**Kick-off: six-axis arc welding robot arm**

Our customer is a fabricator that runs its own welding cells and pays for its own repairs. It needs a six-axis arm that welds deep inside jigs. There, loose torch cables catch and wear out, and a stopped arm stops the cell. We plan 500 a year. The aim is a works cost of 10,000 euros, without controller, feeder and torch.

**Performance**
- Payload 5 kg, torch included, with its centre 100 mm beyond the tool face and 50 mm off the axis.
- Reach 1,423 mm to the wrist centre.
- Swing at the base of at least 280°. The last three axes need ±145°, ±125° and endless turning.
- At least 140°/s on the first three axes and 350°/s on the last three.
- Return to a taught point within 0.1 mm.
- No more than 155 kg with feeder and torch, because of the cell's platform.

**Safety**
- The arm holds its position when power fails.
- Each limited axis has a mechanical stop that takes full speed at full stretch and payload.

**What it must fit**
- Platform: four M16 bolts on a 280 mm square.
- Torch: pilot 53 mm, six M4 on a 68 mm circle, one 4 mm dowel. Its cable joins on the axis, behind the mounting face. The nut on the cable's far plug is 48 mm across.
- Wire feeder: about 5 kg, four M6 feet on 146 x 100 mm, not to be in electrical contact with the arm.
- Existing control cabinet: six 400 V servo channels, 24 V brake outputs, RS-485.

**Upkeep**
- Cell fitters change the torch cable without dismantling any axis.
- They take the hand off with hand tools, without heat.
- Spatter must not reach the drives.

Processes and suppliers are open.

---

**Where the torch cable runs**

The cable decides the layout. Slung outside, it snags in the jig and winds up when the torch turns endlessly, so I lead it through the forearm and out through the tool face. The plug's nut is 48 mm across, which sets a clear bore of 50.

An in-line hollow wrist would need two drive tubes nested round that bore, with special bevel gears to carry them past A5. At 500 a year that works against the cost aim. I choose a fork. The cable leaves a guide tube in the fork's root, crosses the open gap and enters the hand between two prongs, whose milled faces stand 152 mm apart.

The feeder could stand on the platform, but the torch cable would then cross A1, A2 and A3 as well. On the arm, behind the elbow, it needs only 671 mm of cable, and its weight relieves A3. Four 20 mm insulators keep it off the arm electrically.

The links follow from the reach: 180 mm from A1 to A2, 600 to A3, then 620 along and 170 up to the wrist centre. That gives 180 + 600 + √(620² + 170²) = 1,423 mm.

**What gravity asks of shoulder and elbow**

I budget 17 kg for the link, 22 for the arm housing with its drives, 9 for feeder and bracket, 13 for the fork, 4 for the hand and 5 for the payload. About A3 the masses beyond the elbow add up to 12.9 kg·m along the forearm and 8.8 across it, so with the hand straight the worst moment is 9.81 × √(12.9² + 8.8²) = 153 N·m. About A2 it is 9.81 × (17 × 0.3 + 53 × 0.6 + 15.6) = 515 N·m.

A 2 kW servo of 6.4 N·m on a 121:1 cycloidal reducer gives A2 600 N·m continuously and 1,500 at peak. That carries the arm without a counterbalance, which would be one more thing to service. A1 carries no gravity but the larger inertia, and gets the same set. A3 has 0.9 kW and 105:1, for 215 N·m continuous and 550 peak. The reducers' own angular contact bearings are the joints.

Eight M12 on a 100 mm circle hold the link to the A2 reducer. At 40 kN each and a friction of 0.15 they pass 8 × 40,000 × 0.15 × 0.05 = 2,400 N·m, above the peak. Their washers then press on the casting with 234 MPa, above its yield of 165, so the lasting preload must be worked out; the peak needs 25 kN.

The spare 85 N·m at A2 equals less than 9 kg at the fork. Iron is 2.7 times as dense as aluminium, so it stays in the base, and the load-carrying castings above it are A356-T6.

**Turning the forearm round a full bore**

Beside the 54 mm tube lies the wrist harness, 8.5 mm thick and centred 31.5 mm from the axis. A drive on the axis would need a bore of 72 mm inside a 150 mm neck, and I find no stock unit that has it. So the A4 drive stands beside the bore: a 400 W servo, a size 20 strain wave unit of 50:1, and a 42-tooth pinion on a hollow gear of 73. That is 86.9:1. The payload and hand need about 14 N·m. I rate the axis at 48, under the 33 × 73/42 = 57 that the unit bears. The unit shifts 0.2 mm in its seat to take the play out of the mesh, and a crossed roller bearing of 80 x 120 carries the fork.

**Driving the hand from the fork**

A5 also needs about 14 N·m. Its 200 W servo drives a belt of 16 to 24 teeth and a size 17 strain wave unit. The unit's case turns and its output stands still, so the ratio is 51 × 1.5 = 76.5:1. I take the long build, rated at 21 N·m, because the flat one bears only about half.

A6 needs 5 × 9.81 × 0.05 = 2.5 N·m and gets 10. Its motor could sit on the hand, but that adds 0.7 kg there and takes a motor cable across A5 in the spatter. Instead it lies in the fork. A second belt turns a cross shaft on the A5 axis, then a mitre pair, a stock 5:1 gearhead, and a 17-tooth pinion on a ring gear of 80: 35.3:1 in all. Tilting A5 also turns this train, which the controller must correct. A spring-loaded second gear beside the ring gear closes the last mesh up to about 2.5 N·m.

**Making 500 a year**

Base, column, link, arm housing, fork, fork covers and junction boxes are sand cast, generally with 1.2° of draft, and milled where they mate. Die-casting tools for pieces of this size would not pay back at this volume. The hand, with its tower, ring and cheek in one small piece, is investment cast. The other covers, brackets and lids are laser-cut sheet. Gears are turned, hobbed and, except the spring-loaded one, hardened. The split cable clamps are milled acetal. Motors and their jackets, reducers, bearings, belts, seals and buffers are bought.

**Cables that follow the axes**

Two boxes on the base's back take the cabinet's leads. One holds a board that reads the six resolvers and answers over RS-485. The harness crosses A1 in a rolling loop behind the base cover, passes shoulder and elbow in conduit, and ends at the plugs of the first four motors and of the wrist harness. A separate wrist harness follows A4 in a 345 mm loop inside a plastic drum. The welding bundle runs outside, in two clamps on the link.

**Putting it together and taking it apart**

The column takes its two reducers and motors and goes onto the base. Then come the link, the arm with its A3 and A4 drives, and the fork. The hand is set between the prongs, followed by trunnion, pulleys and belts, and last the main harness, motor jackets, covers, feeder and torch.

To change the torch cable, a fitter undoes both ends and draws the plug through the tube. To take the hand off, he removes the A6 pulley and turns two of the trunnion's own screws into its jacking threads, which push it out. The A5 pulley is drawn by its centre thread and lays open the output screws and two dowels, which are tapped for a puller. The two outer bearing rings slide in the fork, so no heat is needed.

**Check against the brief**

- Payload: continuous torque covers gravity on every axis, most tightly at A2 with 600 against 515 N·m. Met on budgeted weights except at A2, whose 85 N·m to spare must cover the cables and what its motor loses under its spatter jacket. Both are to be measured, and the motor enlarged if they take more.
- Reach: 1,423 mm. Met.
- Travel: A1 300° (280 asked), A4 ±165° (145), A5 ±140° (125), A6 endless. Met.
- Speed: the first three axes are set for 142, 142 and 170°/s, the last three for 390, 390 and 858. A4's motor then turns at 5,650 rpm, above its rated 4,240, so its maker must state its torque there. To be tested under load.
- Return within 0.1 mm: to be tested. I estimate 2.4 arcmin of play left at A6 under light torque, which is 0.02 mm at the nozzle's end, 29 mm off the axis. A1 governs: 0.1 mm at 1,423 is 0.24 arcmin, to be agreed for its reducer.
- Mass: 126 kg and 11 kg of feeder, bracket, clamps and torch make 137 of 155 kg. Met on the budget.
- Holding without power: each motor has a spring-set brake. Holding to be tested; A2's brake needs 515 / 121 = 4.3 N·m.
- Stops: at full stretch I estimate 70 kg·m² about A1. At 156°/s that would be ½ × 70 × 2.72² = 259 J, against about 190 J in one 40 x 30 buffer at half its height. So A1 and A2 are set for 142°/s and stop on buffers of 40 x 40, which take about 250 J each. A1 brings ½ × 70 × 2.48² = 215 J, and A2 ½ × 48 × 2.48² = 148 J of motion and up to 515 × 0.02 / 0.134 = 77 J of falling weight. The face and the relative squeeze are those of the shorter buffer, so the force on seats and lugs doesn't rise. A3's buffer takes about 70 J, too little for the 88 J that 227°/s would bring. At the 170°/s it is set for, it gets ½ × 9.3 × 2.97² = 41 J and 153 × 0.01 / 0.103 = 15 J of falling weight. A main rotor adds ½ × 1.2 × 0.025² × 121² = 5.5 kg·m², or 17 J, so A1 brings 232 and A2 242 of 250 J: too close on estimates, so not shown. Larger buffers are needed unless measured inertias and a test clear these. A3's rotor adds 6 J, which makes 62 of 70 J: met on these estimates, and to be tested too. A4's blocks take 23 J, against an estimated 16 to 22, and A5 is about as tight; both are to be tested, and slowed toward 350°/s if they fail.
- Platform (280 square), torch (53 pilot, six M4 on 68), feeder (146 x 100) and cabinet (six channels) interfaces: met.
- Torch cable and hand: both come off as described. Met.
- Spatter: motors and belts of the fork and the A4 drive lie under gasketed covers. The motors of A1 to A3 stand in the open, where their own housings would take the spatter, so each wears a strapped jacket of silicone-coated glass cloth. Only the sockets stand through it, and they keep it from sliding off. Met. How warm these motors run under their jackets is to be tested.
- Cost: not costed, so the aim stays open until parts are priced. Stock motors and gear units, the A4 drive beside the bore and the sand castings serve it.

Some weak spots stay open. The cable loops over A1 to A4 bend tighter at the ends of travel than I would like, and are wear parts. Their radii must be worked out against the cables' limits, and the loops widened if too tight. The welding bundle trails past the boxes at one end of A1, and needs a guide there. The RS-485 line is clamped against surges but not isolated, so the board needs an isolated driver. The arm's near wall has a hand hole beside the elbow. I estimate just under 90 MPa there at A3's peak, against a yield of 165, and that is still to be tested. Fatigue, where A356-T6 bears about 60, and the A3 stop, with 62 / 0.01 × 0.103 = 639 N·m on average, must be worked out before release, and the wall thickened if it falls short.

design.py (build123d, millimetres) builds the pieces and their assembly, and ends with product, the parts list, where each made piece names the folder of its shop programs. Part 1 of 5:

FILE: design.py
"""Six-axis hollow-wrist arc welding robot, 5 kg at 1,423 mm, with wire feeder and torch."""

from functools import cache
from math import acos, atan2, cos, degrees, hypot, pi, radians, sin, sqrt, tan
from typing import NamedTuple

from build123d import *


def polar(r, angle):
    return r * cos(radians(angle)), r * sin(radians(angle))


def beside(r, angle, by):
    """The point that lies so far anticlockwise of a ray."""
    return polar(hypot(r, by), angle + degrees(atan2(by, r)))


def circle(d, count, first=0.0):
    """Points evenly spaced on a bolt circle."""
    return [polar(d / 2, first + 360 * k / count) for k in range(count)]


def at(origin, normal, across=None):
    """A place whose z is the normal of a face."""
    return Plane(origin, across or (Y if abs(normal[0]) > 0.999 else X), normal).location


def radial(r, y, angle):
    """A place on a round face about the y axis; the angle counts from x toward z."""
    return Rot(0, -angle, 0) * at((r, y, 0), X)


def stop_seat(r, y, angle, by):
    """A place that faces the radial plane at this angle about the y axis, from so far beyond it."""
    return Rot(0, -angle, 0) * at((r, y, by), DOWN if by > 0 else Z)


X, Y, Z = (1, 0, 0), (0, 1, 0), (0, 0, 1)
BACK, NEAR, DOWN = (-1, 0, 0), (0, -1, 0), (0, 0, -1)
FLIP = Rot(180, 0, 0)
ABOVE, BELOW = (Align.CENTER, Align.CENTER, Align.MIN), (Align.CENTER, Align.CENTER, Align.MAX)
CUT = Mode.SUBTRACT
PITCH = {3: 0.5, 4: 0.7, 5: 0.8, 6: 1, 8: 1.25, 10: 1.5, 12: 1.75, 16: 2, 24: 1.5, 36: 2}
HEAD = {3: (5.5, 2.5), 4: (7, 3), 5: (8.5, 4), 6: (10, 5), 8: (13, 6), 10: (16, 8), 12: (18, 10), 16: (24, 14)}  # ISO 4762: head, key
LEAD = 0.5  # lead-in chamfer
PLAY = 0.04  # off every spigot
MILLED, GROUND = 0.04, 0.02  # on the H7 seats over 100, too wide for a boring head, and off the h6 spigots of the reducers in them
BACKLASH = 0.06  # off each gear's teeth
PRESS = 0.03  # interference of the press fits
BOND = 0.03  # play of the seats that take retaining compound
TIGHT, SLIDING = 0.01, 0.02  # on a k5 journal, and on the seat of a bearing that floats
WASHER = {4: (4.3, 9, 0.8), 6: (6.4, 12, 1.6), 16: (17, 30, 3)}  # ISO 7089: bore, outside, thickness
HARD_WASHER = {10: (10.5, 18, 1.6), 12: (13, 20, 2)}  # ISO 7092
SEAL_WASHER = {5: (5.7, 9, 1), 6: (6.7, 10, 1)}  # bonded seals, steel with an NBR lip
SUNK_HEAD = {4: 9}  # ISO 10642
GASKET, GASKET_FITTED = 1, 0.8
EARTH_LUG, EARTH_WASHER = 0.8, (4.3, 9, 1)  # a DIN 46234 ring terminal lies between two washers
DRAFT = 1.2  # on the walls of all sand castings


class Holes(NamedTuple):
    """Like holes in one face.
    kind: clear (through), blind, tap (blind), tap through, ream (through), dowel (reamed, blind), sink (flat floor),
    bored (flat floor, sized) or fit (bored, with a lead-in)."""
    face: Location
    d: float
    depth: float
    kind: str = "clear"
    points: tuple = ((0, 0),)

    def places(self, lift=0.0):
        return [self.face * Pos(x, y, lift) for x, y in self.points]

    def floors(self):
        return self.places(-self.depth)

    def under(self, d, depth, kind="clear"):
        """Smaller holes that go on from the floors of these."""
        return Holes(self.face * Pos(0, 0, -self.depth), d, depth, kind, self.points)

    def threads(self):
        return [{"male": False, "d": self.d, "pitch": PITCH[self.d], "from": a.position, "to": b.position}
                for a, b in zip(self.places(), self.floors())]


def earth_point(face, d, depth):
    """A bare spot face with the thread for an earth lug."""
    spot = Holes(face, d, depth, "sink")
    return {"earth spot face": spot, "earth screw": spot.under(4, 9, "tap")}


# ---------------------------------------------------------------- axes

SHOULDER_X, SHOULDER_Z, LINK_LENGTH, ELBOW_OFFSET, FOREARM, WRIST_LENGTH = 180, 400, 600, 170, 620, 120
PASSAGE = 50
# The controller's angles: A2 is -90 with the link upright, A3 is 90 with the forearm square to it.
POSE = {"A1": -73, "A2": -100, "A3": 109, "A4": 24, "A5": 96, "A6": 0}
LIMITS = {"A1": (-150, 150), "A2": (-175, 60), "A3": (-110, 170), "A4": (-165, 165), "A5": (-140, 140)}
BASE = Rot(0, 0, POSE["A1"])
COLUMN = Location()
LINK = Pos(SHOULDER_X, 0, SHOULDER_Z) * Rot(0, POSE["A2"] + 90, 0)
ARM = LINK * Pos(0, 0, LINK_LENGTH) * Rot(0, POSE["A3"] - 90, 0)
FORK = ARM * Pos(FOREARM, 0, ELBOW_OFFSET) * Rot(POSE["A4"], 0, 0)
WRIST = FORK * Rot(0, POSE["A5"], 0)


# ---------------------------------------------------------------- bought drives

class Servo(NamedTuple):
    frame: float
    lengths: tuple  # stator, brake, resolver
    flange: float
    pilot: float
    bolt_circle: float
    screw: int
    shaft: float
    shaft_length: float
    key: float
    centre: int = 0  # the thread in the shaft's end

    def bolts(self):
        return circle(self.bolt_circle, 4, 45)

    def centre_hole(self):
        return Holes(Pos(0, 0, self.shaft_length), self.centre, 14, "tap")

    def keyway(self):
        """From the axis to the floor of the keyway in a hub."""
        return self.shaft / 2 + KEY_RISE * self.key + 0.2

    def sockets(self):
        """The mouths of the power and the resolver socket."""
        if self.frame > 60:
            return [at((0, self.frame / 2 + SOCKET_HEIGHT, -z), Y)
                    for z in (self.lengths[0] + self.lengths[1] / 2, sum(self.lengths) - self.lengths[2] / 2)]
        return [at((x, self.frame / 2 + 4.5, -self.lengths[0]), DOWN) for x in (-9.5, 6)]


class Cycloid(NamedTuple):
    """z = 0 is the face of the case that is screwed to the housing; the carrier looks up."""
    flange_d: float
    flange: float
    bolt_circle: float
    screw: int
    spigot_d: float
    spigot: float
    collar_d: float
    carrier_d: float
    height: float
    carrier_screw: int
    carrier_bolts: list
    pilot: float
    hub: float
    seal: float
    motor_face: float
    motor: Servo

    def bolts(self):
        return circle(self.bolt_circle, 16, 11.25)

    def carrier_holes(self):
        return Holes(Pos(0, 0, self.height), self.carrier_screw, 18, "tap", self.carrier_bolts)

    def motor_place(self):
        return Pos(0, 0, -self.motor_face)

    def input_screw(self):
        """Under the head of the screw that draws the input gear onto the motor's shaft."""
        return self.motor_place() * Pos(0, 0, self.motor.shaft_length + INPUT_SCREW - 12)

    def input_seal(self):
        """The seat of the seal washer that keeps the oil out of that screw's hole."""
        return self.input_screw() * Pos(0, 0, -SEAL_WASHER[self.motor.centre][2])


SOCKET_HEIGHT, MOTOR_PILOT, FLAT, SEAL_WIDTH, PILOT_HEIGHT, CORD = 18, 2.5, 3.5, 7, 5, 2
KEY_RISE = 0.4  # of its width, a key stands out of its shaft (DIN 6885)
INPUT_SCREW = 80
MAIN_MOTOR = Servo(100, (120, 46, 34), 12, 95, 115, 8, 19, 40, 6, 6)
ELBOW_MOTOR = Servo(80, (92, 38, 30), 10, 70, 90, 6, 14, 35, 5, 5)
ROLL_MOTOR = Servo(60, (62, 26, 20), 7, 50, 70, 5, 11, 30, 4)
WRIST_MOTOR = Servo(40, (62, 26, 20), 5, 30, 46, 4, 8, 25, 3)
MAIN_GEAR = Cycloid(210, 20, 194, 8, 176, 22, 172, 150, 42, 12, circle(100, 8, 22.5), 70, 35, 52, 84, MAIN_MOTOR)
ELBOW_GEAR = Cycloid(168, 16, 156, 6, 138, 16, 140, 120, 33, 10, [polar(46, a + b) for a in (90, 270) for b in (-32, 0, 32)], 50, 25, 40,
                     88, ELBOW_MOTOR)
MAIN_RATIO, ELBOW_RATIO, WAVE_RATIO, GEARHEAD_RATIO = 121, 105, 50, 5


def drive_seat(axis, seat, gear):
    """All that is machined in a housing for a cycloidal reducer and its motor."""
    pilot = Holes(seat * gear.motor_place() * FLIP, gear.motor.pilot, 4, "fit")
    seal = pilot.under(gear.seal, SEAL_WIDTH + 2, "fit")
    groove = Holes(seat, gear.spigot_d + 2.5 * CORD, 0.8 * CORD, "sink")
    return {f"{axis} O-ring groove": groove,
            f"{axis} reducer seat": groove.under(gear.spigot_d + MILLED, gear.spigot + 1, "fit"),
            f"{axis} case screws": Holes(seat, gear.screw, 2 * gear.screw + 4, "tap", gear.bolts()),
            f"{axis} motor pilot": pilot, f"{axis} seal seat": seal,
            # bored with the reducer's seat, it is the datum of the motor's pilot
            f"{axis} shaft hole": Holes(seat * Pos(0, 0, MOTOR_WALL - gear.motor_face), gear.hub + 5, 13, "fit"),
            f"{axis} motor screws": Holes(pilot.face, gear.motor.screw, 2 * gear.motor.screw, "tap", gear.motor.bolts())}


MOTOR_WALL = 24

# A4: cup-type strain wave unit of size 20, z = 0 at its seat
ROLL_FLANGE_D, ROLL_FLANGE, ROLL_BODY_D, ROLL_HEIGHT, ROLL_OUTPUT_D = 93, 10, 72, 28, 56
ROLL_SPIGOT, ROLL_PILOT, ROLL_CUP, WAVE_D, WAVE_HUB = (56, 3), (14, 3), 12, 49, (21, 9)
ROLL_BOLTS, ROLL_OUTPUT_BOLTS = circle(82, 8, 22.5), circle(32, 8)
ROLL_OUTPUT_HOLES = Holes(Pos(0, 0, ROLL_HEIGHT), 6, 9, "tap", ROLL_OUTPUT_BOLTS)
# A5: hat-type strain wave unit of size 17 in the long, high-torque build, z = 0 at its back
TILT_D, TILT_FLANGE, TILT_HEIGHT, TILT_OUTPUT_D, TILT_INPUT_D, TILT_BORE = 80, 18.5, 33, 60, 30, 10
TILT_BOLTS, TIP_BOLTS, TIP_DOWELS, PULLEY_BOLTS = circle(72, 8, 22.5), circle(48, 6), circle(48, 2, 90), circle(19, 4, 45)
TIP_DOWEL, DOWEL_SLOT = 5, 6  # one dowel is pressed into a reamed hole, the other between the flanks of a radial slot
TILT_OUTPUT_HOLES = Holes(Pos(0, 0, TILT_HEIGHT), 4, 8, "tap", TIP_BOLTS)
TILT_INPUT_HOLES = Holes(Pos(0, 0, TILT_HEIGHT - 1), 3, 10, "tap", PULLEY_BOLTS)
# A6: planetary gearbox in the wrist's tower, z = 0 on A5
GEARHEAD_D, GEARHEAD_BACK, GEARHEAD_FACE, GEARHEAD_PILOT, GEARHEAD_BOLTS = 32, 21, 58, 21, circle(26, 3, 60)
GEARHEAD_HOLES = Holes(Pos(0, 0, GEARHEAD_FACE), 3, 7, "tap", GEARHEAD_BOLTS)

# ---------------------------------------------------------------- toothed belts, HTD 5M

BELT_PITCH, BELT_WIDTH, BELT_BACK, BELT_LINE, BELT_TOOTH_R = 5, 9, 1.7, 0.57, 1.5
GROOVE_DEPTH, GROOVE_R, GROOVE_FLARE, GROOVE_TIP_R, PULLEY_WIDTH, PULLEY_RIM = 2.2, 1.6, 8, 0.5, 10, 2


def belt_centres(length, small, large):
    straight = length - BELT_PITCH * (small + large) / 2
    return (straight + sqrt(straight ** 2 - 2 * ((large - small) * BELT_PITCH / pi) ** 2)) / 4


def pulley_r(teeth):
    return teeth * BELT_PITCH / pi / 2 - BELT_LINE


# ---------------------------------------------------------------- fittings

class Buffer(NamedTuple):
    d: float
    height: float
    screw: int
    stud: float

    def holes(self, seats):
        return {f"buffer {k}": Holes(seat, self.screw, self.stud + 2, "tap") for k, seat in enumerate(seats, 1)}


class Gauge(NamedTuple):
    """A cartridge for the zeroing probe, which presses its feeler into a notch of the next link."""
    screw: int
    bore: float
    length: float

    def holes(self, seat, wall):
        return {"gauge thread": Holes(seat, self.screw, self.screw + 3, "tap"), "gauge hole": Holes(seat, self.bore, wall)}


# Polyurethane takes about 5 J a cm3 at half its height: 250 J on A1 and A2, 70 J on A3, 23 J on A4, 9 J on A5.
MAIN_BUFFER, ELBOW_BUFFER, WRIST_BUFFER = Buffer(40, 40, 8, 10), Buffer(30, 20, 8, 10), Buffer(15, 10, 4, 5)
OVERRUN = 3  # degrees from the end of a range to its buffer
MAIN_GAUGE, WRIST_GAUGE, TOOL_GAUGE, FEELER = Gauge(8, 6.8, 44), Gauge(6, 5, 15), Gauge(6, 5, 23), 2
STUD, MOUNT_D, MOUNT_HEIGHT = 8, 18, 6
BUNDLE_GRIP, CONDUIT_GRIP = 37, 34  # bores that grip the welding bundle and the corrugated conduit
LOOP_GRIP, HOLDER_BOSS = 30, 7  # the A1 loop has a slimmer conduit
GUIDE = (38, 20)  # bore and tilt of the ring that leads the conduit into the link's window, and lets it turn
CLAMP_BORE, CLAMP_D, CLAMP_WIDTH, CLAMP_LENGTH, CLAMP_AXIS, CLAMP_FLOOR = 42, 62, 74, 30, 37, 8
CLAMP_FEET, CLAMP_EARS = [(-9, 0), (9, 0)], [(-27, 0), (27, 0)]
SADDLE_SINKS = Holes(Pos(0, 0, CLAMP_AXIS), 13, CLAMP_AXIS - CLAMP_FLOOR, "sink", CLAMP_FEET)
SADDLE_HOLES = {"counterbores": SADDLE_SINKS, "foot screws": SADDLE_SINKS.under(6.6, CLAMP_FLOOR),
                "cap screws": Holes(Pos(0, 0, CLAMP_AXIS), 6, 19, "tap", CLAMP_EARS)}
CAP_EAR = 14
CAP_SINKS = Holes(Pos(0, 0, CLAMP_D / 2), 13, CLAMP_D / 2 - CAP_EAR + 1, "sink", CLAMP_EARS)
CAP_HOLES = {"spot faces": CAP_SINKS, "screws": CAP_SINKS.under(6.6, CAP_EAR - 1)}

# ---------------------------------------------------------------- base (its front is +x)

FOOT, FOOT_HEIGHT, FOOT_CORNER, ANCHOR_SQUARE = 324, 20, 24, 280
DRUM_R, DRUM_SHEET, DRUM_BOTTOM, DRUM_TOP, DRUM_ANGLE = 160, 1.5, FOOT_HEIGHT + 1, 196, 132
DRUM_HOLE, DRUM_SCREW_Z, DRUM_SCREW_ANGLES = 7, 32, (-124, -62, 0, 62, 124)
LEDGE_R, LEDGE_INSIDE, LEDGE_TOP, TRAY_FLOOR = DRUM_R - DRUM_SHEET, 150, 44, 12
A1_SEAT_Z = 168
PEDESTAL_TOP, PEDESTAL_R, PEDESTAL_WALL, PEDESTAL_PLATE = A1_SEAT_Z - MAIN_GEAR.height, (86, 78), 10, 20
WALL_X, WALL_HALF, WALL, WING_X = -170, 114, 9, -116
POST_X, POST_HALF, POST_TOP, STOP_X, STOP_Y, STOP_Z, STOP_SKEW = -221, 29, 240, -195, 17.5, 218, 21
A1_STOPS = [Pos(STOP_X, s * STOP_Y, STOP_Z) * Rot(0, 0, s * (90 - STOP_SKEW)) * Rot(0, 90 - DRAFT, 0) for s in (1, -1)]
A1_GAUGE_Z = 208
ROOF_PLATE = [(WALL_X, 58, 2), (-147, 58, 2), (-133, 85), (-113, 111, 2), (-113, 114), (WALL_X, 114, 3)]
ROOF_SCREWS = [(WALL_X + 5, y) for y in (68, 104)]
BOX_WIDTH, BOX_HEIGHT, BOX_DEPTH, BOX_WALL, BOX_FLOOR, BOX_Y, BOX_Z, LID = 82, 160, 76, 4, 6, 72, 110, 4
BOX_SEAT_Y, BOX_SEAT = POST_HALF + 1.5, 90
BOXES = [at((WALL_X, y, BOX_Z), BACK, NEAR) for y in (BOX_Y, -BOX_Y)]  # motor box, resolver box
BOX_SCREWS, BOX_WAY = [(x, y) for x in (-24, 24) for y in (-40, 46)], [(0, -54)]
WAY_D, SEAL_BORES = 30, (11.5, 16.5)
BAR_Y, BAR_SCREWS, BAR_TERMINALS, BAR_FOOT, BAR_HEIGHT = 16, (-23, 23), [5.5 * k - 13.75 for k in range(6)], 3.5, 10
LID_SCREWS = [(x, y) for x in (-BOX_WIDTH / 2 + 7, BOX_WIDTH / 2 - 7) for y in (-BOX_HEIGHT / 2 + 7, BOX_HEIGHT / 2 - 7)]
BOARD_WIDTH, BOARD_LENGTH, BOARD_THICKNESS, BOARD_Y, STANDOFF = 66, 96, 1.6, 17, 10
BOARD_SCREWS = [(x, y) for x in (-28, 28) for y in (-43, 43)]
RESOLVER_HEADERS, DATA_HEADER = [(10 * k - 25, -28) for k in range(6)], (0, 41)
BOX_HOLES = {"lid screws": Holes(Pos(0, 0, BOX_DEPTH), 4, 10, "tap", LID_SCREWS),
             "spot faces": (_sinks := Holes(Pos(0, 0, BOX_FLOOR), 10, 0.5, "sink", BOX_SCREWS)),
             "wall screws": _sinks.under(5.5, BOX_FLOOR),
             "cable way": Holes(Pos(0, 0, BOX_FLOOR), WAY_D, BOX_FLOOR, "clear", BOX_WAY),
             "earth spot face": (_sinks := _sinks._replace(points=[(x, BAR_Y) for x in BAR_SCREWS])),
             "earth screw": _sinks.under(4, BOX_FLOOR - _sinks.depth, "tap through"),
             "standoffs": Holes(FLIP, 3, BOX_FLOOR, "tap through", [(x, -y - BOARD_Y) for x, y in BOARD_SCREWS])}
# panel cut-out of a size 16B heavy-duty housing
POWER_WINDOW, POWER_SCREWS, POWER_Y = (36, 82), [(x, y) for x in (-16, 16) for y in (-51.5, 51.5)], 8
DATA_HOLE, DATA_SCREWS, DATA_Y = 20, circle(28, 4, 45), 40  # M23 square flange socket
POWER_LID_HOLES = Holes(Pos(0, POWER_Y, LID), 4, LID, "tap through", POWER_SCREWS)
LID_EARTH = Holes(Pos(-29, -24) * FLIP, 4, LID, "tap through")
DATA_LID_HOLES = Holes(Pos(0, DATA_Y, LID), 3, LID, "tap through", DATA_SCREWS)
LOOP_R, LOOP_START, LOOP_TOP = 128, 100, 185
BASE_HOLES = {
    "anchor spot faces": (_sinks := Holes(Pos(0, 0, FOOT_HEIGHT), 34, 2, "sink", circle(ANCHOR_SQUARE * sqrt(2), 4, 45))),
    "anchor bolts": _sinks.under(18, FOOT_HEIGHT),
    "locating pins": Holes(FLIP, 8, FOOT_HEIGHT, "ream", [(-96, -146), (-96, 146)]),
    "carrier spot faces": (_sinks := Holes(Pos(0, 0, PEDESTAL_TOP - PEDESTAL_PLATE - 1) * FLIP, 20, 2, "sink", MAIN_GEAR.carrier_bolts)),
    "carrier screws": _sinks.under(13.5, PEDESTAL_PLATE),
    "mount spot face": (_sinks := Holes(Pos(*polar(LOOP_R, LOOP_START), TRAY_FLOOR) * Rot(0, 0, LOOP_START + 90), 20, 2, "sink")),
    "mount": _sinks.under(6, TRAY_FLOOR - 2, "tap through"),
    **{f"box {k} screws": Holes(box, 5, WALL + 5, "tap through", BOX_SCREWS) for k, box in enumerate(BOXES, 1)},
    **{f"box {k} cable way": Holes(box, WAY_D, WALL + 5, "clear", BOX_WAY) for k, box in enumerate(BOXES, 1)},
    **{f"cover screw {k}": Holes(Rot(0, 0, a) * at((LEDGE_R, 0, DRUM_SCREW_Z), X), 6, 10, "tap through")
       for k, a in enumerate(DRUM_SCREW_ANGLES, 1)},
    "roof screws": Holes(Pos(0, 0, DRUM_TOP), 4, 8, "tap", [(x, s * y) for s in (1, -1) for x, y in ROOF_SCREWS]),
    "gauge spot face": (_sinks := Holes(at((POST_X + 4, 0, A1_GAUGE_Z), BACK), 20, 2, "sink")),
    **MAIN_GAUGE.holes(_sinks.floors()[0], MAIN_GAUGE.length), **MAIN_BUFFER.holes(A1_STOPS)}

# ---------------------------------------------------------------- column

RIM_R, RIM_Z, RIM_TOP, DECK_R, DECK_Z, DECK_WALL, BARREL_R = 166, 202, 216, 151, 250, 8, 112
A1_SEAT = at((0, 0, A1_SEAT_Z), DOWN, BACK)
A2_SEAT_Y, SHOULDER_BACK = -42, 40
A2_SEAT = at((SHOULDER_X, A2_SEAT_Y, SHOULDER_Z), NEAR, BACK)
WEB, WEB_OUTLINE = 56, [(70, 244), (150, 244), (158, 218), (200, 218), (206, 262, 40), (256, 322), (SHOULDER_X, 340), (70, 392)]
# The web flares into the deck through these sections: z, back, half width, corner
WEB_FOOT = [(DECK_Z - 1, 55, 62, 26), (DECK_Z + 10, 63, 45, 18), (DECK_Z + 30, 68, 34, 10), (DECK_Z + 70, 71, 27, 3)]
WEB_FOOT_FRONT, WEB_BED, WEB_BED_ANGLE = 138, 220, 38
WEB_POCKET, WEB_CORE = [(88, 253, 9), (122, 253, 9), (122, 292, 9), (88, 322, 6)], 24
LUG_X, LUG_HALF, LUG_TOP = 210, 30, 240
HOOD_SEAT, SLOT_R, SLOT_WIDTH, SLOT_ANGLES = (118, 205), 134, 36, (122, 152)
A2_STOP_R, A2_STOP_Y, A2_RIB_ANGLE, APRON_R, HORN_ARC = 134, -108, 31, 135, 11
# The A2 gauge leans toward the near side, so that the zeroing probe passes the deck's rim
A2_GAUGE_R, A2_GAUGE_Y, A2_GAUGE_ANGLE, A2_GAUGE_LEAN, A2_GAUGE_SEAT = 131, -121, 248, 20, 26
A2_GAUGE = Pos(SHOULDER_X, 0, SHOULDER_Z) * radial(A2_GAUGE_R, A2_GAUGE_Y, A2_GAUGE_ANGLE) * Rot(0, -A2_GAUGE_LEAN, 0)
APRON_ROOT_R, APRON_FILLET, GUSSET_R, GUSSET_FILLET, GUSSET_ARC = 141, 5, 128, 40, 14
APRON_PROP = [(DECK_Z - 5, 100, 134, -72), (DECK_Z + 40, 104, 142, -86)]  # z, back, front, near side
A2_STOP_ANGLES = (OVERRUN + A2_RIB_ANGLE - LIMITS["A2"][0], 360 - OVERRUN - A2_RIB_ANGLE - LIMITS["A2"][1])
A2_STOPS = [Pos(SHOULDER_X, A2_STOP_Y, SHOULDER_Z) * Rot(0, -a, 0) * at((A2_STOP_R, 0, 0), (0, 0, s))
            for a, s in zip(A2_STOP_ANGLES, (-1, 1))]
HOOD = Pos(-136, 16, DECK_Z) * Rot(0, 0, 8)
HOOD_WIDTH, HOOD_LENGTH, HOOD_HEIGHT, HOOD_FOOT, HOOD_SHEET, HOOD_BEND, HOOD_GAP = 62, 116, 68, 24, 1.5, 3, 1
HOOD_SCREWS = [(HOOD_WIDTH / 2 + 14, y) for y in (-40, 20)]
HOOD_HOLES = Holes(Pos(0, 0, HOOD_SHEET), 5.5, HOOD_SHEET, "clear", HOOD_SCREWS)
STAY = Pos(-8, -84, DECK_Z) * Rot(0, 0, -116)
STAY_LENGTH, STAY_WIDTH, STAY_SHEET, STAY_SCREWS, STAY_TIE = 160, 25, 6, [(0, 0), (36, 0)], 134
SPARE_PAD, SPARE_PAD_SIZE = STAY * Pos(18, 25, 3), (34, 20)
RIM_POCKET, RIM_POCKET_FLOOR = [(-30, -165), (74, -165), (52, -133, 8), (20, -133, 8)], 222
RIM_BACKING = [(-22, -148), (10, -152), (40, -147), (68, -134), (56, -125, 8), (17, -125, 8)]
CLIP, CLIP_SHEET, CLIP_FOOT = HOOD * Pos(4, -HOOD_LENGTH / 2 - 8) * Rot(0, 0, 90), 1.5, 25
TOP_OF_SHOULDER = Pos(SHOULDER_X, 0, SHOULDER_Z + BARREL_R)
SHOULDER_RIB, SHOULDER_RIB_ANGLE = (10, 8, 26), 104
COLUMN_HOLES = {
    **drive_seat("A1", A1_SEAT, MAIN_GEAR), **drive_seat("A2", A2_SEAT, MAIN_GEAR),
    "eye spot face": (_sinks := Holes(TOP_OF_SHOULDER * Pos(0, 20), 27, 1.5, "sink")), "eye": _sinks.under(10, 19, "tap"),
    "A2 plug spot face": (_sinks := Holes(TOP_OF_SHOULDER * Pos(0, -10), 22, 3, "sink")), "A2 plug": _sinks.under(10, 28, "tap through"),
    "A2 drain spot face": (_sinks := Holes(at((SHOULDER_X + 25, SHOULDER_BACK, SHOULDER_Z - 69), Y), 22, 2, "sink")),
    "A2 drain": _sinks.under(10, 22, "tap through"),
    # A1 is filled and sucked empty by its one plug; A3 is filled with the arm swung over backward and drained with it level.
    "A1 plug spot face": (_sinks := Holes(Pos(-20, 68, DECK_Z), 22, 3, "sink")), "A1 plug": _sinks.under(10, 20, "tap through"),
    "mount spot face": (_sinks := Holes(at((0, BARREL_R + 1, LOOP_TOP), Y), 20, 2, "sink")), "mount": _sinks.under(6, 11, "tap"),
    "clip screw": Holes(CLIP * Pos(0, CLIP_FOOT), 6, 11, "tap"), "spare thread": Holes(SPARE_PAD, 6, 11, "tap"),
    "tooling hole": Holes(HOOD * Pos(8, -30), 6.6, DECK_WALL),
    "motor mount": Holes(Pos(-24, 128, DECK_Z), 6, DECK_WALL, "tap through"),
    "hood screws": Holes(HOOD, 5, 11, "tap", HOOD_SCREWS), "stay screws": Holes(STAY, 6, 11, "tap", STAY_SCREWS),
    **earth_point(Pos(34, 96, DECK_Z), 22, 1.5),
    **MAIN_BUFFER.holes(A2_STOPS),
    **MAIN_GAUGE.holes(A2_GAUGE, 28)}

# ---------------------------------------------------------------- link arm (A2 at the origin, A3 up z)

LINK_INNER, LINK_CREASE, LINK_OUTER, LINK_WALL, LINK_BLEND = -134, -166, -212, 7, 4
FOOT_HUB_R, HEAD_HUB_R, FOOT_RECESS_R, HEAD_RECESS_R = 86, 71, 61, 58
A3_SEAT_Y = -85
FOOT_FACE, HEAD_FACE = A2_SEAT_Y - MAIN_GEAR.height, A3_SEAT_Y - ELBOW_GEAR.height
FOOT_FLOOR, HEAD_FLOOR = FOOT_FACE - 21, HEAD_FACE - 29
LINK_ROWS = [(100, 71, 46), (200, 56, 30), (320, 46, 22), (430, 46, 28), (510, 57, 48)]  # z, half width, half width of the outer band
LINK_PROFILE = [(-60, -100), (-146, -100), (LINK_OUTER, 90, 150), (LINK_OUTER, 478, 150), (LINK_CREASE - 1, 690), (-60, 690)]  # y, z
WINDOW_Z, WINDOW, KNUCKLE_X, KNUCKLE_D, KNUCKLE = 500, (46, 66), 55, 30, 12
WINDOW_LIP, WINDOW_LIP_Y, WINDOW_LIP_TILT = 2.5, LINK_OUTER + 2, 9
CLAMP_PAD, CLAMP_Z = 5, (140, 402)
LINK_CLAMPS = [at((-6, LINK_OUTER - CLAMP_PAD, z), NEAR) for z in CLAMP_Z]
A3_STOP_R, A3_STOP_Y, ARM_LUG_ANGLES, A3_GAUGE_Y = 103, -114, (20, 34), -123
A3_STOP_SPAN = (A3_STOP_R - ELBOW_BUFFER.d / 2, A3_STOP_R + ELBOW_BUFFER.d / 2)
A3_STOP_PLANES = [(face + 90 - limit + s * OVERRUN, s * ELBOW_BUFFER.height)
                  for face, limit, s in zip(ARM_LUG_ANGLES, LIMITS["A3"][::-1], (-1, 1))]
A3_STOPS = [Pos(0, 0, LINK_LENGTH) * stop_seat(A3_STOP_R, A3_STOP_Y, angle, by) * Rot(DRAFT if by > 0 else -DRAFT, 0, 0)
            for angle, by in A3_STOP_PLANES]
LINK_HOLES = {
    "A2 spot faces": (_sinks := Holes(at((0, FOOT_FLOOR, 0), NEAR), 21, 2, "sink", MAIN_GEAR.carrier_bolts)),
    "A2 screws": _sinks.under(13.5, 20),
    "A3 spot faces": (_sinks := Holes(at((0, HEAD_FLOOR, LINK_LENGTH), NEAR), 20, 6, "sink", ELBOW_GEAR.carrier_bolts)),
    "A3 screws": _sinks.under(11, 23),
    **{f"clamp {k}": Holes(clamp, 6, CLAMP_PAD + LINK_WALL + 3, "tap through", CLAMP_FEET) for k, clamp in enumerate(LINK_CLAMPS, 1)},
    **ELBOW_BUFFER.holes(A3_STOPS),
    **earth_point(at((0, FOOT_FLOOR, 0), NEAR), 20, 1.5),
    "mount spot faces": (_sinks := Holes(at((0, LINK_OUTER, 0), NEAR), 14, 1, "sink", [(4, 110), (4, 446)])),
    "mounts": _sinks.under(6.6, 14)}

# ---------------------------------------------------------------- arm housing (A3 at the origin, A4 along x)

A3_SEAT, ELBOW_R = at((0, A3_SEAT_Y, 0), NEAR, DOWN), 86
ARM_BACK, ARM_FRONT, ARM_NEAR, ARM_FAR, ARM_WALL, ARM_SIDE_WALL = 30, 182, -87, 90, 6, 12
ARM_BOTTOM, ARM_STEP_X, ARM_STEP_Y, ARM_STEP_Z = 50, 147, -26, 110
ROOF = [(ARM_NEAR, 230), (-30, 244, 150), (0, 247, 120), (30, 244, 80), (ARM_FAR, 217, 4)]  # y, z
NECK_R, NECK_FRONT, MOUTH_D = 75, 230, 141
ROLL_AXIS = at((0, 0, ELBOW_OFFSET), X)
# A4 is driven from beside its bore: motor, strain wave unit and pinion turn a hollow gear in a crossed roller ring
ROLL_MODULE, ROLL_PINION, ROLL_WHEEL, ROLL_FACE, ROLL_DRIVE_ANGLE, ROLL_SEAT_X = 1.5, 42, 73, 12, -48, 160
ROLL_CENTRES, ROLL_MESH_X = ROLL_MODULE * (ROLL_PINION + ROLL_WHEEL) / 2, ROLL_SEAT_X + ROLL_HEIGHT
ROLL_SEAT = ROLL_AXIS * Rot(0, 0, ROLL_DRIVE_ANGLE) * Pos(ROLL_CENTRES, 0, ROLL_SEAT_X)
MESH_SHIFT = 0.2  # the unit is pushed in its seat until the mesh has no play, and then screwed tight
ADAPTER, PINION_ROOM, PINION_BOSS_R, PINION_BOSS = 10, 43, 43, 53
ROLL_RING_BORE, ROLL_RING_D, ROLL_RING_WIDTH, ROLL_RING_SHOULDERS, ROLL_RING_X = 80, 120, 16, (91, 111), 201
ROLL_RING_FRONT, NIP = ROLL_RING_X + ROLL_RING_WIDTH, 0.2  # both rings stand proud of their seats, so that cap and hub clamp them
ROLL_SEAL, ROLL_SEAL_X, GEAR_ROOM_D = (ROLL_RING_BORE, 95, 8), 178, 114
BEARING_CAP, BEARING_CAP_SCREWS = 4, circle(130, 12, 15)
ROLL_HUB_D, ROLL_HUB_FACE, ROLL_HUB_PILOT, ROLL_BORE, CABLE_WAY = 106, 234, 4, 57, 12
ROLL_HUB_BOLTS = [polar(34.5, a + b) for a in (90, 270) for b in (-36, -12, 12, 36)]
FORK_BOLTS = [polar(47, a + b) for a in (90, 270) for b in (-42, -14, 14, 42)]
# The A4 stop: a pin in the neck catches the nose of a ring, whose two jaws lie between polyurethane blocks in the hub
STOP_PIN, STOP_PIN_R, STOP_RING_R, STOP_RING, STOP_RING_X = (8, 35), 66, 61, 8, 222.5
ROLL_BUFFER, ROLL_BUFFER_R, ROLL_BUFFER_ANGLE, ROLL_BUFFER_SQUEEZE, POCKET_FLOOR, POCKET_CORNER = (11, 26, 8), 45.5, 22, 0.4, 37, 3
POCKET_HALF = (ROLL_BUFFER[1] - ROLL_BUFFER_SQUEEZE) / 2
ROLL_BUFFER_ANGLES = [jaw + hand * ROLL_BUFFER_ANGLE for jaw in (0, 180) for hand in (-1, 1)]
BULGE_FAR, BULGE_Z = 113, (127, 154)  # the far wall swells round the A4 drive
RIBS_X, RIB, RIB_TOP = (80, 116), (13, 56), 252
BROW_X, BROW_Y, BROW_TOP = 50, -36, 248
SHELF_BACK, SHELF_TOP, SHELF_SCREWS = -50, 88, [(x, y) for x in (-38, 12) for y in (-48, -13)]
ARM_LUG_TIP, PLINTH_Y, ENTRY_D, ENTRY_BORE = -131, -94, 36, 13.5
A4_NOTCH = (NECK_FRONT + 2, 84)
A4_GAUGE = Pos(*A4_NOTCH, ELBOW_OFFSET) * Rot(0, 0, -25) * at((-WRIST_GAUGE.length - 2 * FEELER, 0, 0), BACK)
COVER = 3
SIDE_COVER = [(ARM_BACK, 229, 3), (ARM_BACK, 106, 6), (68, 68, 6), (144, 68, 3), (144, 112, 2), (179, 112, 3), (179, 229, 3)]
# The near wall carries the forearm to the elbow, so a broad frame stands round the hand hole for the wrist plugs
SIDE_OPENING = [(x, z, 20) for x, z in ((64, 204), (64, 110), (112, 110), (152, 150), (152, 204))]
SIDE_GASKET_OPENING = [(43, 216, 8), (43, 112, 8), (75, 81, 8), (131, 81, 8), (131, 125, 4), (166, 125, 8), (166, 216, 8)]
SIDE_SCREWS = [(37, 223), (105, 223), (173, 223), (37, 145), (37, 109), (138, 116), (173, 119), (72, 74), (138, 74)]
BULGE = [(BULGE_FAR, BULGE_Z[0], 20), (ARM_FAR, BULGE_Z[1], 10)]  # y, z
REAR_COVER = [(ARM_NEAR, SHELF_TOP + 1, 2), (1.5, SHELF_TOP + 1, 1), (1.5, 52.5, 2), (BULGE_FAR, 52.5, 3), *BULGE, (ARM_FAR, 216, 4),
              (30, 243, 40), (-30, 243, 40), (ARM_NEAR, 229, 2)]
ROOM_NEAR, ROOM_FAR, ROOM_FLOOR = ARM_NEAR + ARM_SIDE_WALL, ARM_FAR - ARM_WALL, ARM_BOTTOM + ARM_WALL + 1.5
SILL = [(ROOM_NEAR, 102), (-5, 102), (22, ROOM_FLOOR)]
REAR_OPENING = [*SILL, (BULGE_FAR - ARM_WALL, ROOM_FLOOR), (BULGE_FAR - ARM_WALL, BULGE_Z[0] - 2, 14), (ROOM_FAR, BULGE_Z[1] - 2, 16),
                (ROOM_FAR, 212), (26, 238), (-30, 238), (ROOM_NEAR, 226, 4)]
REAR_SCREWS = [(-81, 208), (-81, 165), (-81, 124), (83, 208), (83, 160), (106, 60)]
CABLE_DRUM_X, BOSS_D = 134, 14
CABLE_DRUM_PLACE = ROLL_AXIS * Pos(0, 0, CABLE_DRUM_X) * FLIP
CABLE_DRUM_D, CABLE_DRUM_WALL, CABLE_DRUM_LENGTH, CABLE_DRUM_FLOOR, CABLE_DRUM_HOLE = 110, 3, 98, 4, 80
CABLE_DRUM_SCREWS, CABLE_DRUM_WINDOW = circle(95, 3, -20), (40, 20)
TUBE_D, TUBE_BOND, TUBE_BACK, TUBE_SEAL_D = 54, 0.2, 22, 62
WRIST_BUNDLE, WRIST_BUNDLE_R, TUBE_CLIPS_X = 8.5, 31.5, (132, 172)
OUTRIGGER_SHEET, OUTRIGGER_WIDTH, OUTRIGGER_SEAT = 4, 36, ARM_BOTTOM - 1
OUTRIGGER_SCREWS, OUTRIGGER_X = [(131, -68), (131, -40)], (122, 153, 224)
ARM_CLAMP = Pos(194, -98, 73) * FLIP
ARM_HOLES = {
    "A3 flange seat": Holes(A3_SEAT * Pos(0, 0, 4), ELBOW_GEAR.flange_d + 4, 4, "sink"), **drive_seat("A3", A3_SEAT, ELBOW_GEAR),
    "neck mouth": (_sinks := Holes(ROLL_AXIS * Pos(0, 0, NECK_FRONT), MOUTH_D, NECK_FRONT - ROLL_RING_FRONT + NIP, "sink")),
    "A4 bearing seat": (_sinks := _sinks.under(ROLL_RING_D + MILLED, ROLL_RING_WIDTH - NIP, "fit")),
    "A4 cap screws": Holes(_sinks.face, 4, 9.5, "tap", BEARING_CAP_SCREWS),
    "A4 stop pin": Holes(_sinks.face, STOP_PIN[0], STOP_PIN[1] - NECK_FRONT + ROLL_RING_FRONT, "dowel", [(STOP_PIN_R, 0)]),
    "A4 gear room": (_sinks := _sinks.under(GEAR_ROOM_D, ROLL_RING_X - ROLL_SEAL_X - ROLL_SEAL[2] - LEAD, "sink")),
    "A4 seal seat": _sinks.under(ROLL_SEAL[1], ROLL_SEAL[2] + LEAD, "fit"),
    "drive face": (_sinks := Holes(ROLL_SEAT * Pos(0, 0, -2) * FLIP, ROLL_FLANGE_D + 2, 2, "sink")),
    "drive seat": (_sinks := _sinks.under(ROLL_BODY_D + 2 * MESH_SHIFT, PINION_ROOM - 1.5, "sink")),
    "drive screws": Holes(_sinks.face, 5, 12, "tap", ROLL_BOLTS),
    "grease spot face": (_sinks := Holes(ROLL_SEAT * Pos(18, 0, PINION_BOSS), 22, 1, "sink")),
    "grease plug": _sinks.under(10, PINION_BOSS - PINION_ROOM, "tap through"),
    "side cover": Holes(at((0, ARM_NEAR, 0), NEAR), 4, 8, "tap", SIDE_SCREWS),
    "rear cover": Holes(at((ARM_BACK, 0, 0), BACK, NEAR), 4, 9, "tap", [(-y, z) for y, z in REAR_SCREWS]),
    "drum screws": Holes(CABLE_DRUM_PLACE, 4, 10, "tap", CABLE_DRUM_SCREWS),
    "feeder seat": Holes(Pos(0, 0, SHELF_TOP), 8, 14, "tap", SHELF_SCREWS),
    "load points": Holes(Pos(0, 0, RIB_TOP), 5, 7, "tap", [(x, y) for x in RIBS_X for y in (-18, 18)]),
    "brow spot face": (_sinks := Holes(Pos(BROW_X - 6, BROW_Y + 8, BROW_TOP), 9, 1, "sink")), "brow screw": _sinks.under(4, 10, "tap through"),
    "outrigger": Holes(Pos(0, 0, OUTRIGGER_SEAT) * FLIP, 6, ARM_WALL + 4, "tap through", [(x, -y) for x, y in OUTRIGGER_SCREWS]),
    "plug spot face": (_sinks := Holes(Pos(0, -44, -ELBOW_R - 1) * FLIP, 22, 3, "sink")), "A3 plug": _sinks.under(10, 22, "tap through"),
    "cable entry": Holes(at((ARM_STEP_X, -54, 82), X), ENTRY_D, 10), **earth_point(at((ARM_STEP_X, -81, 82), X), 10, 2.5),
    **MAIN_GAUGE.holes(radial(A3_STOP_SPAN[1] - 0.8, A3_GAUGE_Y, sum(ARM_LUG_ANGLES) / 2), ELBOW_BUFFER.d + 1),
    **{f"{name} A4": row for name, row in WRIST_GAUGE.holes(A4_GAUGE, WRIST_GAUGE.length + 2).items()}}

# ---------------------------------------------------------------- wire feeder and its bracket (in the arm's frame)

FEEDER_BACK, FEEDER_FRONT, FEEDER_BOTTOM, FEEDER_NEAR = -248, -40, 114, -60
FEEDER_SECTION = [(FEEDER_NEAR, FEEDER_BOTTOM, 4), (110, FEEDER_BOTTOM, 4), (110, 205, 20), (72, 282, 12), (-2, 286, 14),
                  (FEEDER_NEAR, 264, 8)]  # y, z
BAY_X, BAY_BOTTOM, BAY_FLOOR, FEEDER_SEAM, FEEDER_SPLIT, LID_RIBS_X = (-234, -50), 143, 22, 1, 12, (-226, -143, -60)
ROLLS_X, ROLL_D, KNOBS_X, INLET, CONNECTOR = (-197, -129), 37, (-199, -113), 52, 58
TORCH_SOCKET, SOCKET_THREAD, TORCH_NUT_D = at((FEEDER_FRONT, 0, ELBOW_OFFSET), X), (36, 28, 40), PASSAGE - 2
TRAY_BACK, TRAY_FRONT, TRAY_NEAR, TRAY_FAR, TRAY_SHEET, TRAY_BEND, TRAY_LIP, TRAY_LIP_END = -274, 24, -64, 104, 6, 8, 32, -62
TRAY_TOP = SHELF_TOP + TRAY_SHEET
INSULATOR = FEEDER_BOTTOM - TRAY_TOP
FEEDER_FEET = [(x, y) for x in (-222, -76) for y in (-30, 70)]
FEEDER_HOLES = Holes(Pos(0, 0, FEEDER_BOTTOM) * FLIP, 6, 11, "tap", [(x, -y) for x, y in FEEDER_FEET])
TRAY_HOLES = [Holes(Pos(0, 0, TRAY_TOP), d, TRAY_SHEET, "clear", points) for d, points in ((9, SHELF_SCREWS), (6.6, FEEDER_FEET))]
TRAY_MOUNT = Holes(at((-215, TRAY_NEAR, TRAY_TOP - TRAY_LIP + 9), NEAR) * Rot(0, 0, -30), 6, TRAY_SHEET, "tap through")

# ---------------------------------------------------------------- fork (the wrist centre at the origin)

SEAM, FORK_WALL, TIP_R, CROWN = 96, 5, 48, 3
FORK_SIDE = [(0, 0, TIP_R), (-312, -115, 200), (-374, 66, 12), (-342, 0, 46)]  # circles x, z, r that the outline runs round
COVER_FLAT = [(1, 0, 35), (-312, -139, 200), (-361, 44, 14), (-352, 4, 24)]
FORK_FACE = ROLL_HUB_FACE - FOREARM
FORK_BACK, ROOT_BACK, ROOT_FRONT, ROOT_HALF, GAP_X = FORK_FACE - 3, FORK_FACE + 12, -238, 74, -230
NEAR_PRONG, FAR_PRONG, NEAR_TIP_WALL, FAR_TIP_WALL, TIP_MILLED = -80, 72, 10, 14, -56
GAP = [(80, NEAR_PRONG + 1), (80, FAR_PRONG - 1), (-135, FAR_PRONG - 1, 200), (GAP_X, 50, 14), (GAP_X, -44, 14),
       (-120, NEAR_PRONG + 1, 200)]  # x, y
COVER_EDGE, COVER_HEIGHT, COVER_WALL, COVER_SEAT = 7, 19, 3.5, 5
EAR, EAR_R, COVER_SCREWS_X = (55, 16), 7, (-318, -214, -110, -8)
SMALL_PULLEY, LARGE_PULLEY, BELT_Y = 16, 24, 98.5
# Each pulley has one flange turned on. The other is a steel ring, staked on a step once the grooves are cut
BELT_FLANGE, SMALL_FLANGE_D, LARGE_FLANGE_D, SMALL_STEP_R, LARGE_STEP_R, STEP_HEIGHT, BEAD = 1, 30, 41, 8, 14, 2, 0.6
A5_BELT, A6_BELT, MOTOR_Z, PLATE_Y, PLATE = 800, 670, 49, 84, 5
A5_STOP_R, A5_STOP_Y, WRIST_LUG_ANGLE = 68, -71, 19
A5_STOPS = [stop_seat(A5_STOP_R, A5_STOP_Y, s * (LIMITS["A5"][1] + OVERRUN + WRIST_LUG_ANGLE), s * WRIST_BUFFER.height) for s in (1, -1)]
TUBE_FRONT = ROOT_FRONT + 4
PULLEY_BEARING = (25, 37)  # 6805


def tangents(circles):
    """The straight runs of a band laid anticlockwise round circles (x, y, r): start, end and the angle of their outward normal."""
    runs = []
    for (x0, y0, r0), (x1, y1, r1) in zip(circles, [*circles[1:], circles[0]]):
        angle = degrees(atan2(y1 - y0, x1 - x0) - acos((r0 - r1) / hypot(x1 - x0, y1 - y0)))
        runs.append((Vector(x0, y0) + Vector(polar(r0, angle)), Vector(x1, y1) + Vector(polar(r1, angle)), angle))
    return runs


def inset(circles, by):
    return [(x, y, r - by) for x, y, r in circles]


def cover_screws(hand):
    """x, z of the screws; hand is -1 on the near side and 1 on the far one."""
    runs = tangents(inset(FORK_SIDE, FORK_WALL))
    crown = FORK_SIDE[1][1] + FORK_SIDE[1][2] - FORK_WALL
    edges = [(x, min(crown, round(a.Y + (b.Y - a.Y) * (x - a.X) / (b.X - a.X), 1))) for a, b, _ in (runs[0], runs[3])
             for x in COVER_SCREWS_X]
    return edges if hand < 0 else [*edges, (FORK_FACE + 3, 0)]

MOTOR_X = {hand: -sqrt(belt_centres(belt, SMALL_PULLEY, LARGE_PULLEY) ** 2 - MOTOR_Z ** 2)
           for hand, belt in ((-1, A5_BELT), (1, A6_BELT))}
PLATE_OUTLINE = [(-22, -37, 6), (24, -37, 6), (51, -18, 6), (51, 19, 6), (24, 21), (-22, 21, 6)]
PLATE_SCREWS, PLATE_TRAVEL = [(-13, -30), (15, -30), (42, -10), (42, 11)], 4
MOTOR_WINDOWS = {-1: (-23, 31), 1: (-31, 28)}  # they pass each motor's sockets, and let it slide forward for its belt
TRUNNION_D, TIP_BEARING_D, TIP_BEARING_Y, TRUNNION_END = 50, 65, 76, 90  # bearing 6810
FORK_REAR = at((FORK_BACK, 0, 0), BACK)
FORK_HOLES = {
    "A4 pilot": (_sinks := Holes(FORK_REAR, ROLL_HUB_D + MILLED, 3, "fit")), "tube seat": _sinks.under(TUBE_D + TUBE_BOND, 13, "fit"),
    "front seat": Holes(at((ROOT_FRONT - 1, 0, 0), BACK), TUBE_D + TUBE_BOND, TUBE_FRONT - ROOT_FRONT + 1, "sink"),
    "A4 screws": Holes(FORK_REAR * Pos(0, 0, -3), 5.5, 12, "clear", FORK_BOLTS),
    "cable way": Holes(FORK_REAR * Pos(0, 0, -3), CABLE_WAY, 13, "clear", [(WRIST_BUNDLE_R, 0)]),
    "passage": Holes(at((ROOT_FRONT, 0, 0), BACK), PASSAGE, 10),
    "earth screw": Holes(at((MOTOR_X[-1], ROOT_HALF, MOTOR_Z), NEAR), 4, PLATE_Y - 2 - ROOT_HALF, "tap through"),
    "access": Holes(at((GAP_X + 1, 0, 0), X), 10, 11, "clear", FORK_BOLTS),
    "A5 bearing seat": (_sinks := Holes(_face := at((0, NEAR_PRONG - NEAR_TIP_WALL, 0), NEAR), PULLEY_BEARING[1] + SLIDING, 7, "fit")),
    "A5 hub": _sinks.under(34, NEAR_TIP_WALL - 6),
    **WRIST_GAUGE.holes(at((EAR[0], -SEAM, EAR[1]), NEAR), WRIST_GAUGE.length), **WRIST_BUFFER.holes(A5_STOPS),
    "A5 dowel": Holes(_face, TIP_DOWEL, NEAR_TIP_WALL + 1, "ream", TIP_DOWELS[:1]),
    "A5 counterbores": (_sinks := Holes(_face, 8, 4.5, "sink", TIP_BOLTS)), "A5 screws": _sinks.under(4.5, 7),
    "bearing seat": (_sinks := Holes(at((0, FAR_PRONG + FAR_TIP_WALL, 0), Y), TIP_BEARING_D + SLIDING,
                                     FAR_PRONG + FAR_TIP_WALL - TIP_BEARING_Y + 0.5, "fit")),
    "bearing shoulder": _sinks.under(61, 8, "sink")}
SLOTTED_HOLE = FORK_HOLES["A5 dowel"]._replace(points=TIP_DOWELS[1:])
for _hand, _side in ((-1, "near"), (1, "far")):
    FORK_HOLES[f"{_side} cover"] = Holes(at((0, _hand * SEAM, 0), (0, _hand, 0)), 4, 10, "tap",
                                         [(x, -_hand * z) for x, z in cover_screws(_hand)])
    FORK_HOLES[f"{_side} plate"] = Holes(at((MOTOR_X[_hand], _hand * PLATE_Y, MOTOR_Z), (0, _hand, 0)), 4, PLATE_Y - ROOT_HALF,
                                         "tap through", [(x, -_hand * z) for x, z in PLATE_SCREWS])

# ---------------------------------------------------------------- wrist (A5 along y, A6 along x)

CHEEK_R, CHEEK_INNER, CHEEK_OUTER, CHEEK_ARM = 47, -40, NEAR_PRONG + 1.5, (-60, 26)
RING_R, RING_BACK, RING_FRONT = 66, 58, 104
TOOL_MODULE, TOOL_PINION, TOOL_WHEEL, TOOL_TEETH_X = 1, 17, 80, (72, 81)
# Three springs of 26 N twist the scissor gear against the ring gear with 2.6 Nm, so that the pinion is held on both flanks.
SCISSOR_X, SCISSOR_TWIST, SNAP_RING = TOOL_TEETH_X[0] - 4, degrees(4 * BACKLASH / TOOL_MODULE / TOOL_WHEEL), (53.8, 58.4, 1.5)
SPRING_D, SPRING_WIRE, SPRING_COILS, SPRING_FREE, SPRING_FITTED, SPRING_POCKET = 4, 0.7, 9, 15.5, 12, (6, 12.4, 2.1)
SPRING_PLACES = [Rot(0, 0, angle) * Pos(32.5, 0, TOOL_TEETH_X[0]) for angle in (30, 150, 270)]
TOWER_Y = TOOL_MODULE * (TOOL_PINION + TOOL_WHEEL) / 2
TOWER, TOWER_TOP, HUB_R, HUB_Y = 42, -31, 33, (63, FAR_PRONG - 1.5)
TOWER_SEAM, TOWER_CORNER, CAP_SPIGOT, CAP_PRESS = TOWER_TOP + 3, 6, (34, 5), 0.05
MITRE_TEETH, MITRE_MOUNTING, MITRE_HUB, MITRE_SCREW = 20, 20, 16, 16.5  # module 1
SHAFT_D, BEARING_D, BEARING_WIDTH = 8, 22, 7  # bearing 608
ROLLER_BORE, ROLLER_D, ROLLER_WIDTH, ROLLER_X = 55, 120, 15, 88  # crossed roller ring
ROLLER_RACE_R, ROLLER_BOLTS, FLANGE_BOLTS = 41, circle(105, 8, 22.5), circle(65, 6)
NEEDLE_BORE, NEEDLE_D, NEEDLE_WIDTH = 6, 10, 6  # needle bearing HK0606, which carries the pinion's free end
NEEDLE_X = ROLLER_X - NEEDLE_WIDTH
TRUNNION_BOLT_R, TRUNNION_SPIGOT = 19, (28, 3)
TRUNNION_BOLTS = [polar(TRUNNION_BOLT_R, a) for a in (60, 120, 240, 300)]
# tool face: pilot 53 H7, six M4 on 68, dowel 4 H7
FLANGE_D, FLANGE_PILOT, TOOL_BOLTS, TOOL_DOWEL = 80, 53, circle(68, 6, 30), [polar(34, 17)]
WRIST_SEAL_D, WRIST_SEAL_WIDTH, SWIVEL_D, SWIVEL_FLATS, SWIVEL_BACK, SWIVEL_SCREWS = 63, 5, 36, 32, 52, [(0, -49), (0, 49)]
A6_GAUGE_X, GEAR_HUB_R = 83.5, 38
TOOL_AXIS = at((0, 0, 0), X)
TOWER_AXIS = at((0, TOWER_Y, 0), X)
CROSS_AXIS = at((0, TOWER_Y, 0), Y) * Rot(0, 0, 180 / MITRE_TEETH)
A5_SEAT = at((0, NEAR_PRONG + TILT_HEIGHT, 0), NEAR)
WRIST_HOLES = {
    "A5 reducer seat": Holes(at((0, CHEEK_OUTER, 0), NEAR), TILT_D, TILT_HEIGHT - 1.5, "fit"),
    "A5 case screws": Holes(A5_SEAT, 3, CHEEK_INNER + 1 - A5_SEAT.position.Y, "tap through", TILT_BOLTS),
    "roller ring seat": (_sinks := Holes(at((RING_FRONT, 0, 0), X), ROLLER_D + MILLED, RING_FRONT - ROLLER_X, "fit")),
    "gear room": (_sinks := _sinks.under(83, 22, "sink")),
    "seal seat": (_sinks := _sinks.under(WRIST_SEAL_D, WRIST_SEAL_WIDTH + 0.5, "fit")), "passage": _sinks.under(57, 3, "sink"),
    "roller ring screws": Holes(at((ROLLER_X, 0, 0), X), 5, 12, "tap", ROLLER_BOLTS),
    "gearhead pilot": (_sinks := Holes(at((TOWER_SEAM, TOWER_Y, 0), BACK), GEARHEAD_PILOT, GEARHEAD_FACE + 3 - TOWER_SEAM, "bored")),
    "pinion room": (_sinks := _sinks.under(GEARHEAD_PILOT - 0.5, NEEDLE_X - TOWER_SEAM - _sinks.depth, "sink")),
    "needle seat": _sinks.under(NEEDLE_D, NEEDLE_WIDTH, "ream"),
    "gearhead counterbores": (_sinks := Holes(at((ROLLER_X, TOWER_Y, 0), X), 6, ROLLER_X - GEARHEAD_FACE - 4.5, "sink", GEARHEAD_BOLTS)),
    "gearhead screws": _sinks.under(3.4, 5),
    "cap seat": (_sinks := Holes(at((TOWER_SEAM, TOWER_Y, 0), BACK), CAP_SPIGOT[0], CAP_SPIGOT[1] + 0.5, "fit")),
    "tower bore": _sinks.under(GEARHEAD_D + 0.5, GEARHEAD_FACE - TOWER_SEAM - _sinks.depth, "bored"),
    "trunnion seat": (_sinks := Holes(at((0, HUB_Y[1], 0), Y), TRUNNION_SPIGOT[0], TRUNNION_SPIGOT[1] + 0.5, "fit")),
    "mitre room": _sinks.under(24, 17, "sink"),
    "trunnion screws": Holes(_sinks.face, 4, 9, "tap", TRUNNION_BOLTS),
    **TOOL_GAUGE.holes(at((A6_GAUGE_X, 0, -RING_R), DOWN), TOOL_GAUGE.length + 2),
    "swivel stay": Holes(at((RING_BACK, 0, 0), BACK), 4, 8, "tap", SWIVEL_SCREWS)}
FLANGE_LENGTH = WRIST_LENGTH - ROLLER_X - ROLLER_WIDTH
FLANGE_HOLES = {"counterbores": (_sinks := Holes(Pos(0, 0, WRIST_LENGTH), 9.5, 10, "sink", FLANGE_BOLTS)),
                "screws": _sinks.under(5.5, FLANGE_LENGTH - 10),
                "tool screws": Holes(_sinks.face, 4, 10, "tap", TOOL_BOLTS),
                "dowel": Holes(_sinks.face, 4, 10, "dowel", TOOL_DOWEL)}
RING_GEAR_HOLES = Holes(Pos(0, 0, ROLLER_X), 5, 10, "tap", FLANGE_BOLTS)
# Two of the trunnion's own screws, set in its jacking threads, push it and its bearing out of wrist and fork.
TRUNNION_HOLES = {"counterbores": (_sinks := Holes(Pos(0, 0, TRUNNION_END), 8, 7, "sink", TRUNNION_BOLTS)), "screws": _sinks.under(4.5, 13),
                  "jacking counterbores": (_sinks := _sinks._replace(points=circle(2 * TRUNNION_BOLT_R, 2))),
                  "jacking threads": _sinks.under(4, 13, "tap through")}
ROLLER_SINKS = Holes(Pos(0, 0, ROLLER_X + ROLLER_WIDTH), 9.5, 5.5, "sink", ROLLER_BOLTS)
PULLEY_SINKS = Holes(Pos(0, 0, BELT_Y + PULLEY_WIDTH / 2 + STEP_HEIGHT), 6, 5, "sink", PULLEY_BOLTS)
TORCH = WRIST * at((WRIST_LENGTH, 0, 0), X)
MOUNT_FLANGE, MOUNT_BODY, MOUNT_NOSE = 8, 52, 108
NECK_D, NECK_STRAIGHT, NECK_BEND, NECK_ANGLE, NECK_END, NOZZLE = 26, 66, 70, 22, 12, 52

# ---------------------------------------------------------------- zeroing notches

# Each lies under the feeler of its gauge cartridge with A2 at -90, A3 at 90 and the other axes at 0
A2_NOTCH_R = FOOT_HUB_R - 0.3
A2_NOTCH_Y = A2_GAUGE_Y + (A2_GAUGE_R - A2_NOTCH_R) * tan(radians(A2_GAUGE_LEAN))
ZERO_MARKS = {piece: [Holes(place, 3, 0.8, "blind") for place in places] for piece, places in {
    "Column": [at((-RIM_R, 0, A1_GAUGE_Z), BACK)],
    "Link arm": [radial(A2_NOTCH_R, A2_NOTCH_Y, A2_GAUGE_ANGLE),
                 Pos(0, 0, LINK_LENGTH) * radial(HEAD_HUB_R - 1.5, A3_GAUGE_Y, sum(ARM_LUG_ANGLES) / 2)],
    "Fork": [at((A4_NOTCH[0] - FOREARM - 0.1, A4_NOTCH[1], 0), BACK)],
    "Wrist body": [at((EAR[0], CHEEK_OUTER + 1, EAR[1]), NEAR)],
    "Ring gear": [at((0, -GEAR_HUB_R - 0.1, A6_GAUGE_X), NEAR)]}.items()}


# ---------------------------------------------------------------- sketches and features that many pieces share

def outline(corners):
    """A polygon; a third number rounds that corner."""
    bends = []
    for before, (x, y, *radius), after in zip([corners[-1], *corners], corners, [*corners[1:], corners[0]]):
        corner = Vector(x, y)
        if radius:
            back, on = ((Vector(c[:2]) - corner).normalized() for c in (before, after))
            r, half = radius[0], acos(back.dot(on)) / 2
            bends.append([corner + back * (r / tan(half)), corner + (back + on).normalized() * (r / sin(half) - r),
                          corner + on * (r / tan(half))])
        else:
            bends.append([corner])
    with BuildSketch() as sketch:
        with BuildLine():
            for bend, following in zip(bends, [*bends[1:], bends[0]]):
                if len(bend) > 1:
                    ThreePointArc(*bend)
                Line(bend[-1], following[0])
        make_face()
    return sketch.sketch


def band(circles):
    """The face inside a band laid round circles (x, y, r)."""
    runs = tangents(circles)
    with BuildSketch() as sketch:
        with BuildLine():
            for (x, y, r), (_, came, before), (start, end, after) in zip(circles, [runs[-1], *runs], runs):
                ThreePointArc(came, Vector(x, y) + polar(r, before + (after - before) % 360 / 2), start)
                Line(start, end)
        make_face()
    return sketch.sketch


def side(y):
    """The sketch plane x, z at y; it extrudes toward -y."""
    return Plane.XZ.offset(-y)


def turn(profile, place=Location(), mode=Mode.ADD):
    """Revolves a profile (r, z) about the z axis of a place."""
    revolve(place * (Plane.XZ * outline(profile)), Axis(place.position, place.z_axis.direction), mode=mode)


def tube(bore, d, z0, z1):
    return [(bore / 2, z0), (d / 2, z0), (d / 2, z1), (bore / 2, z1)]
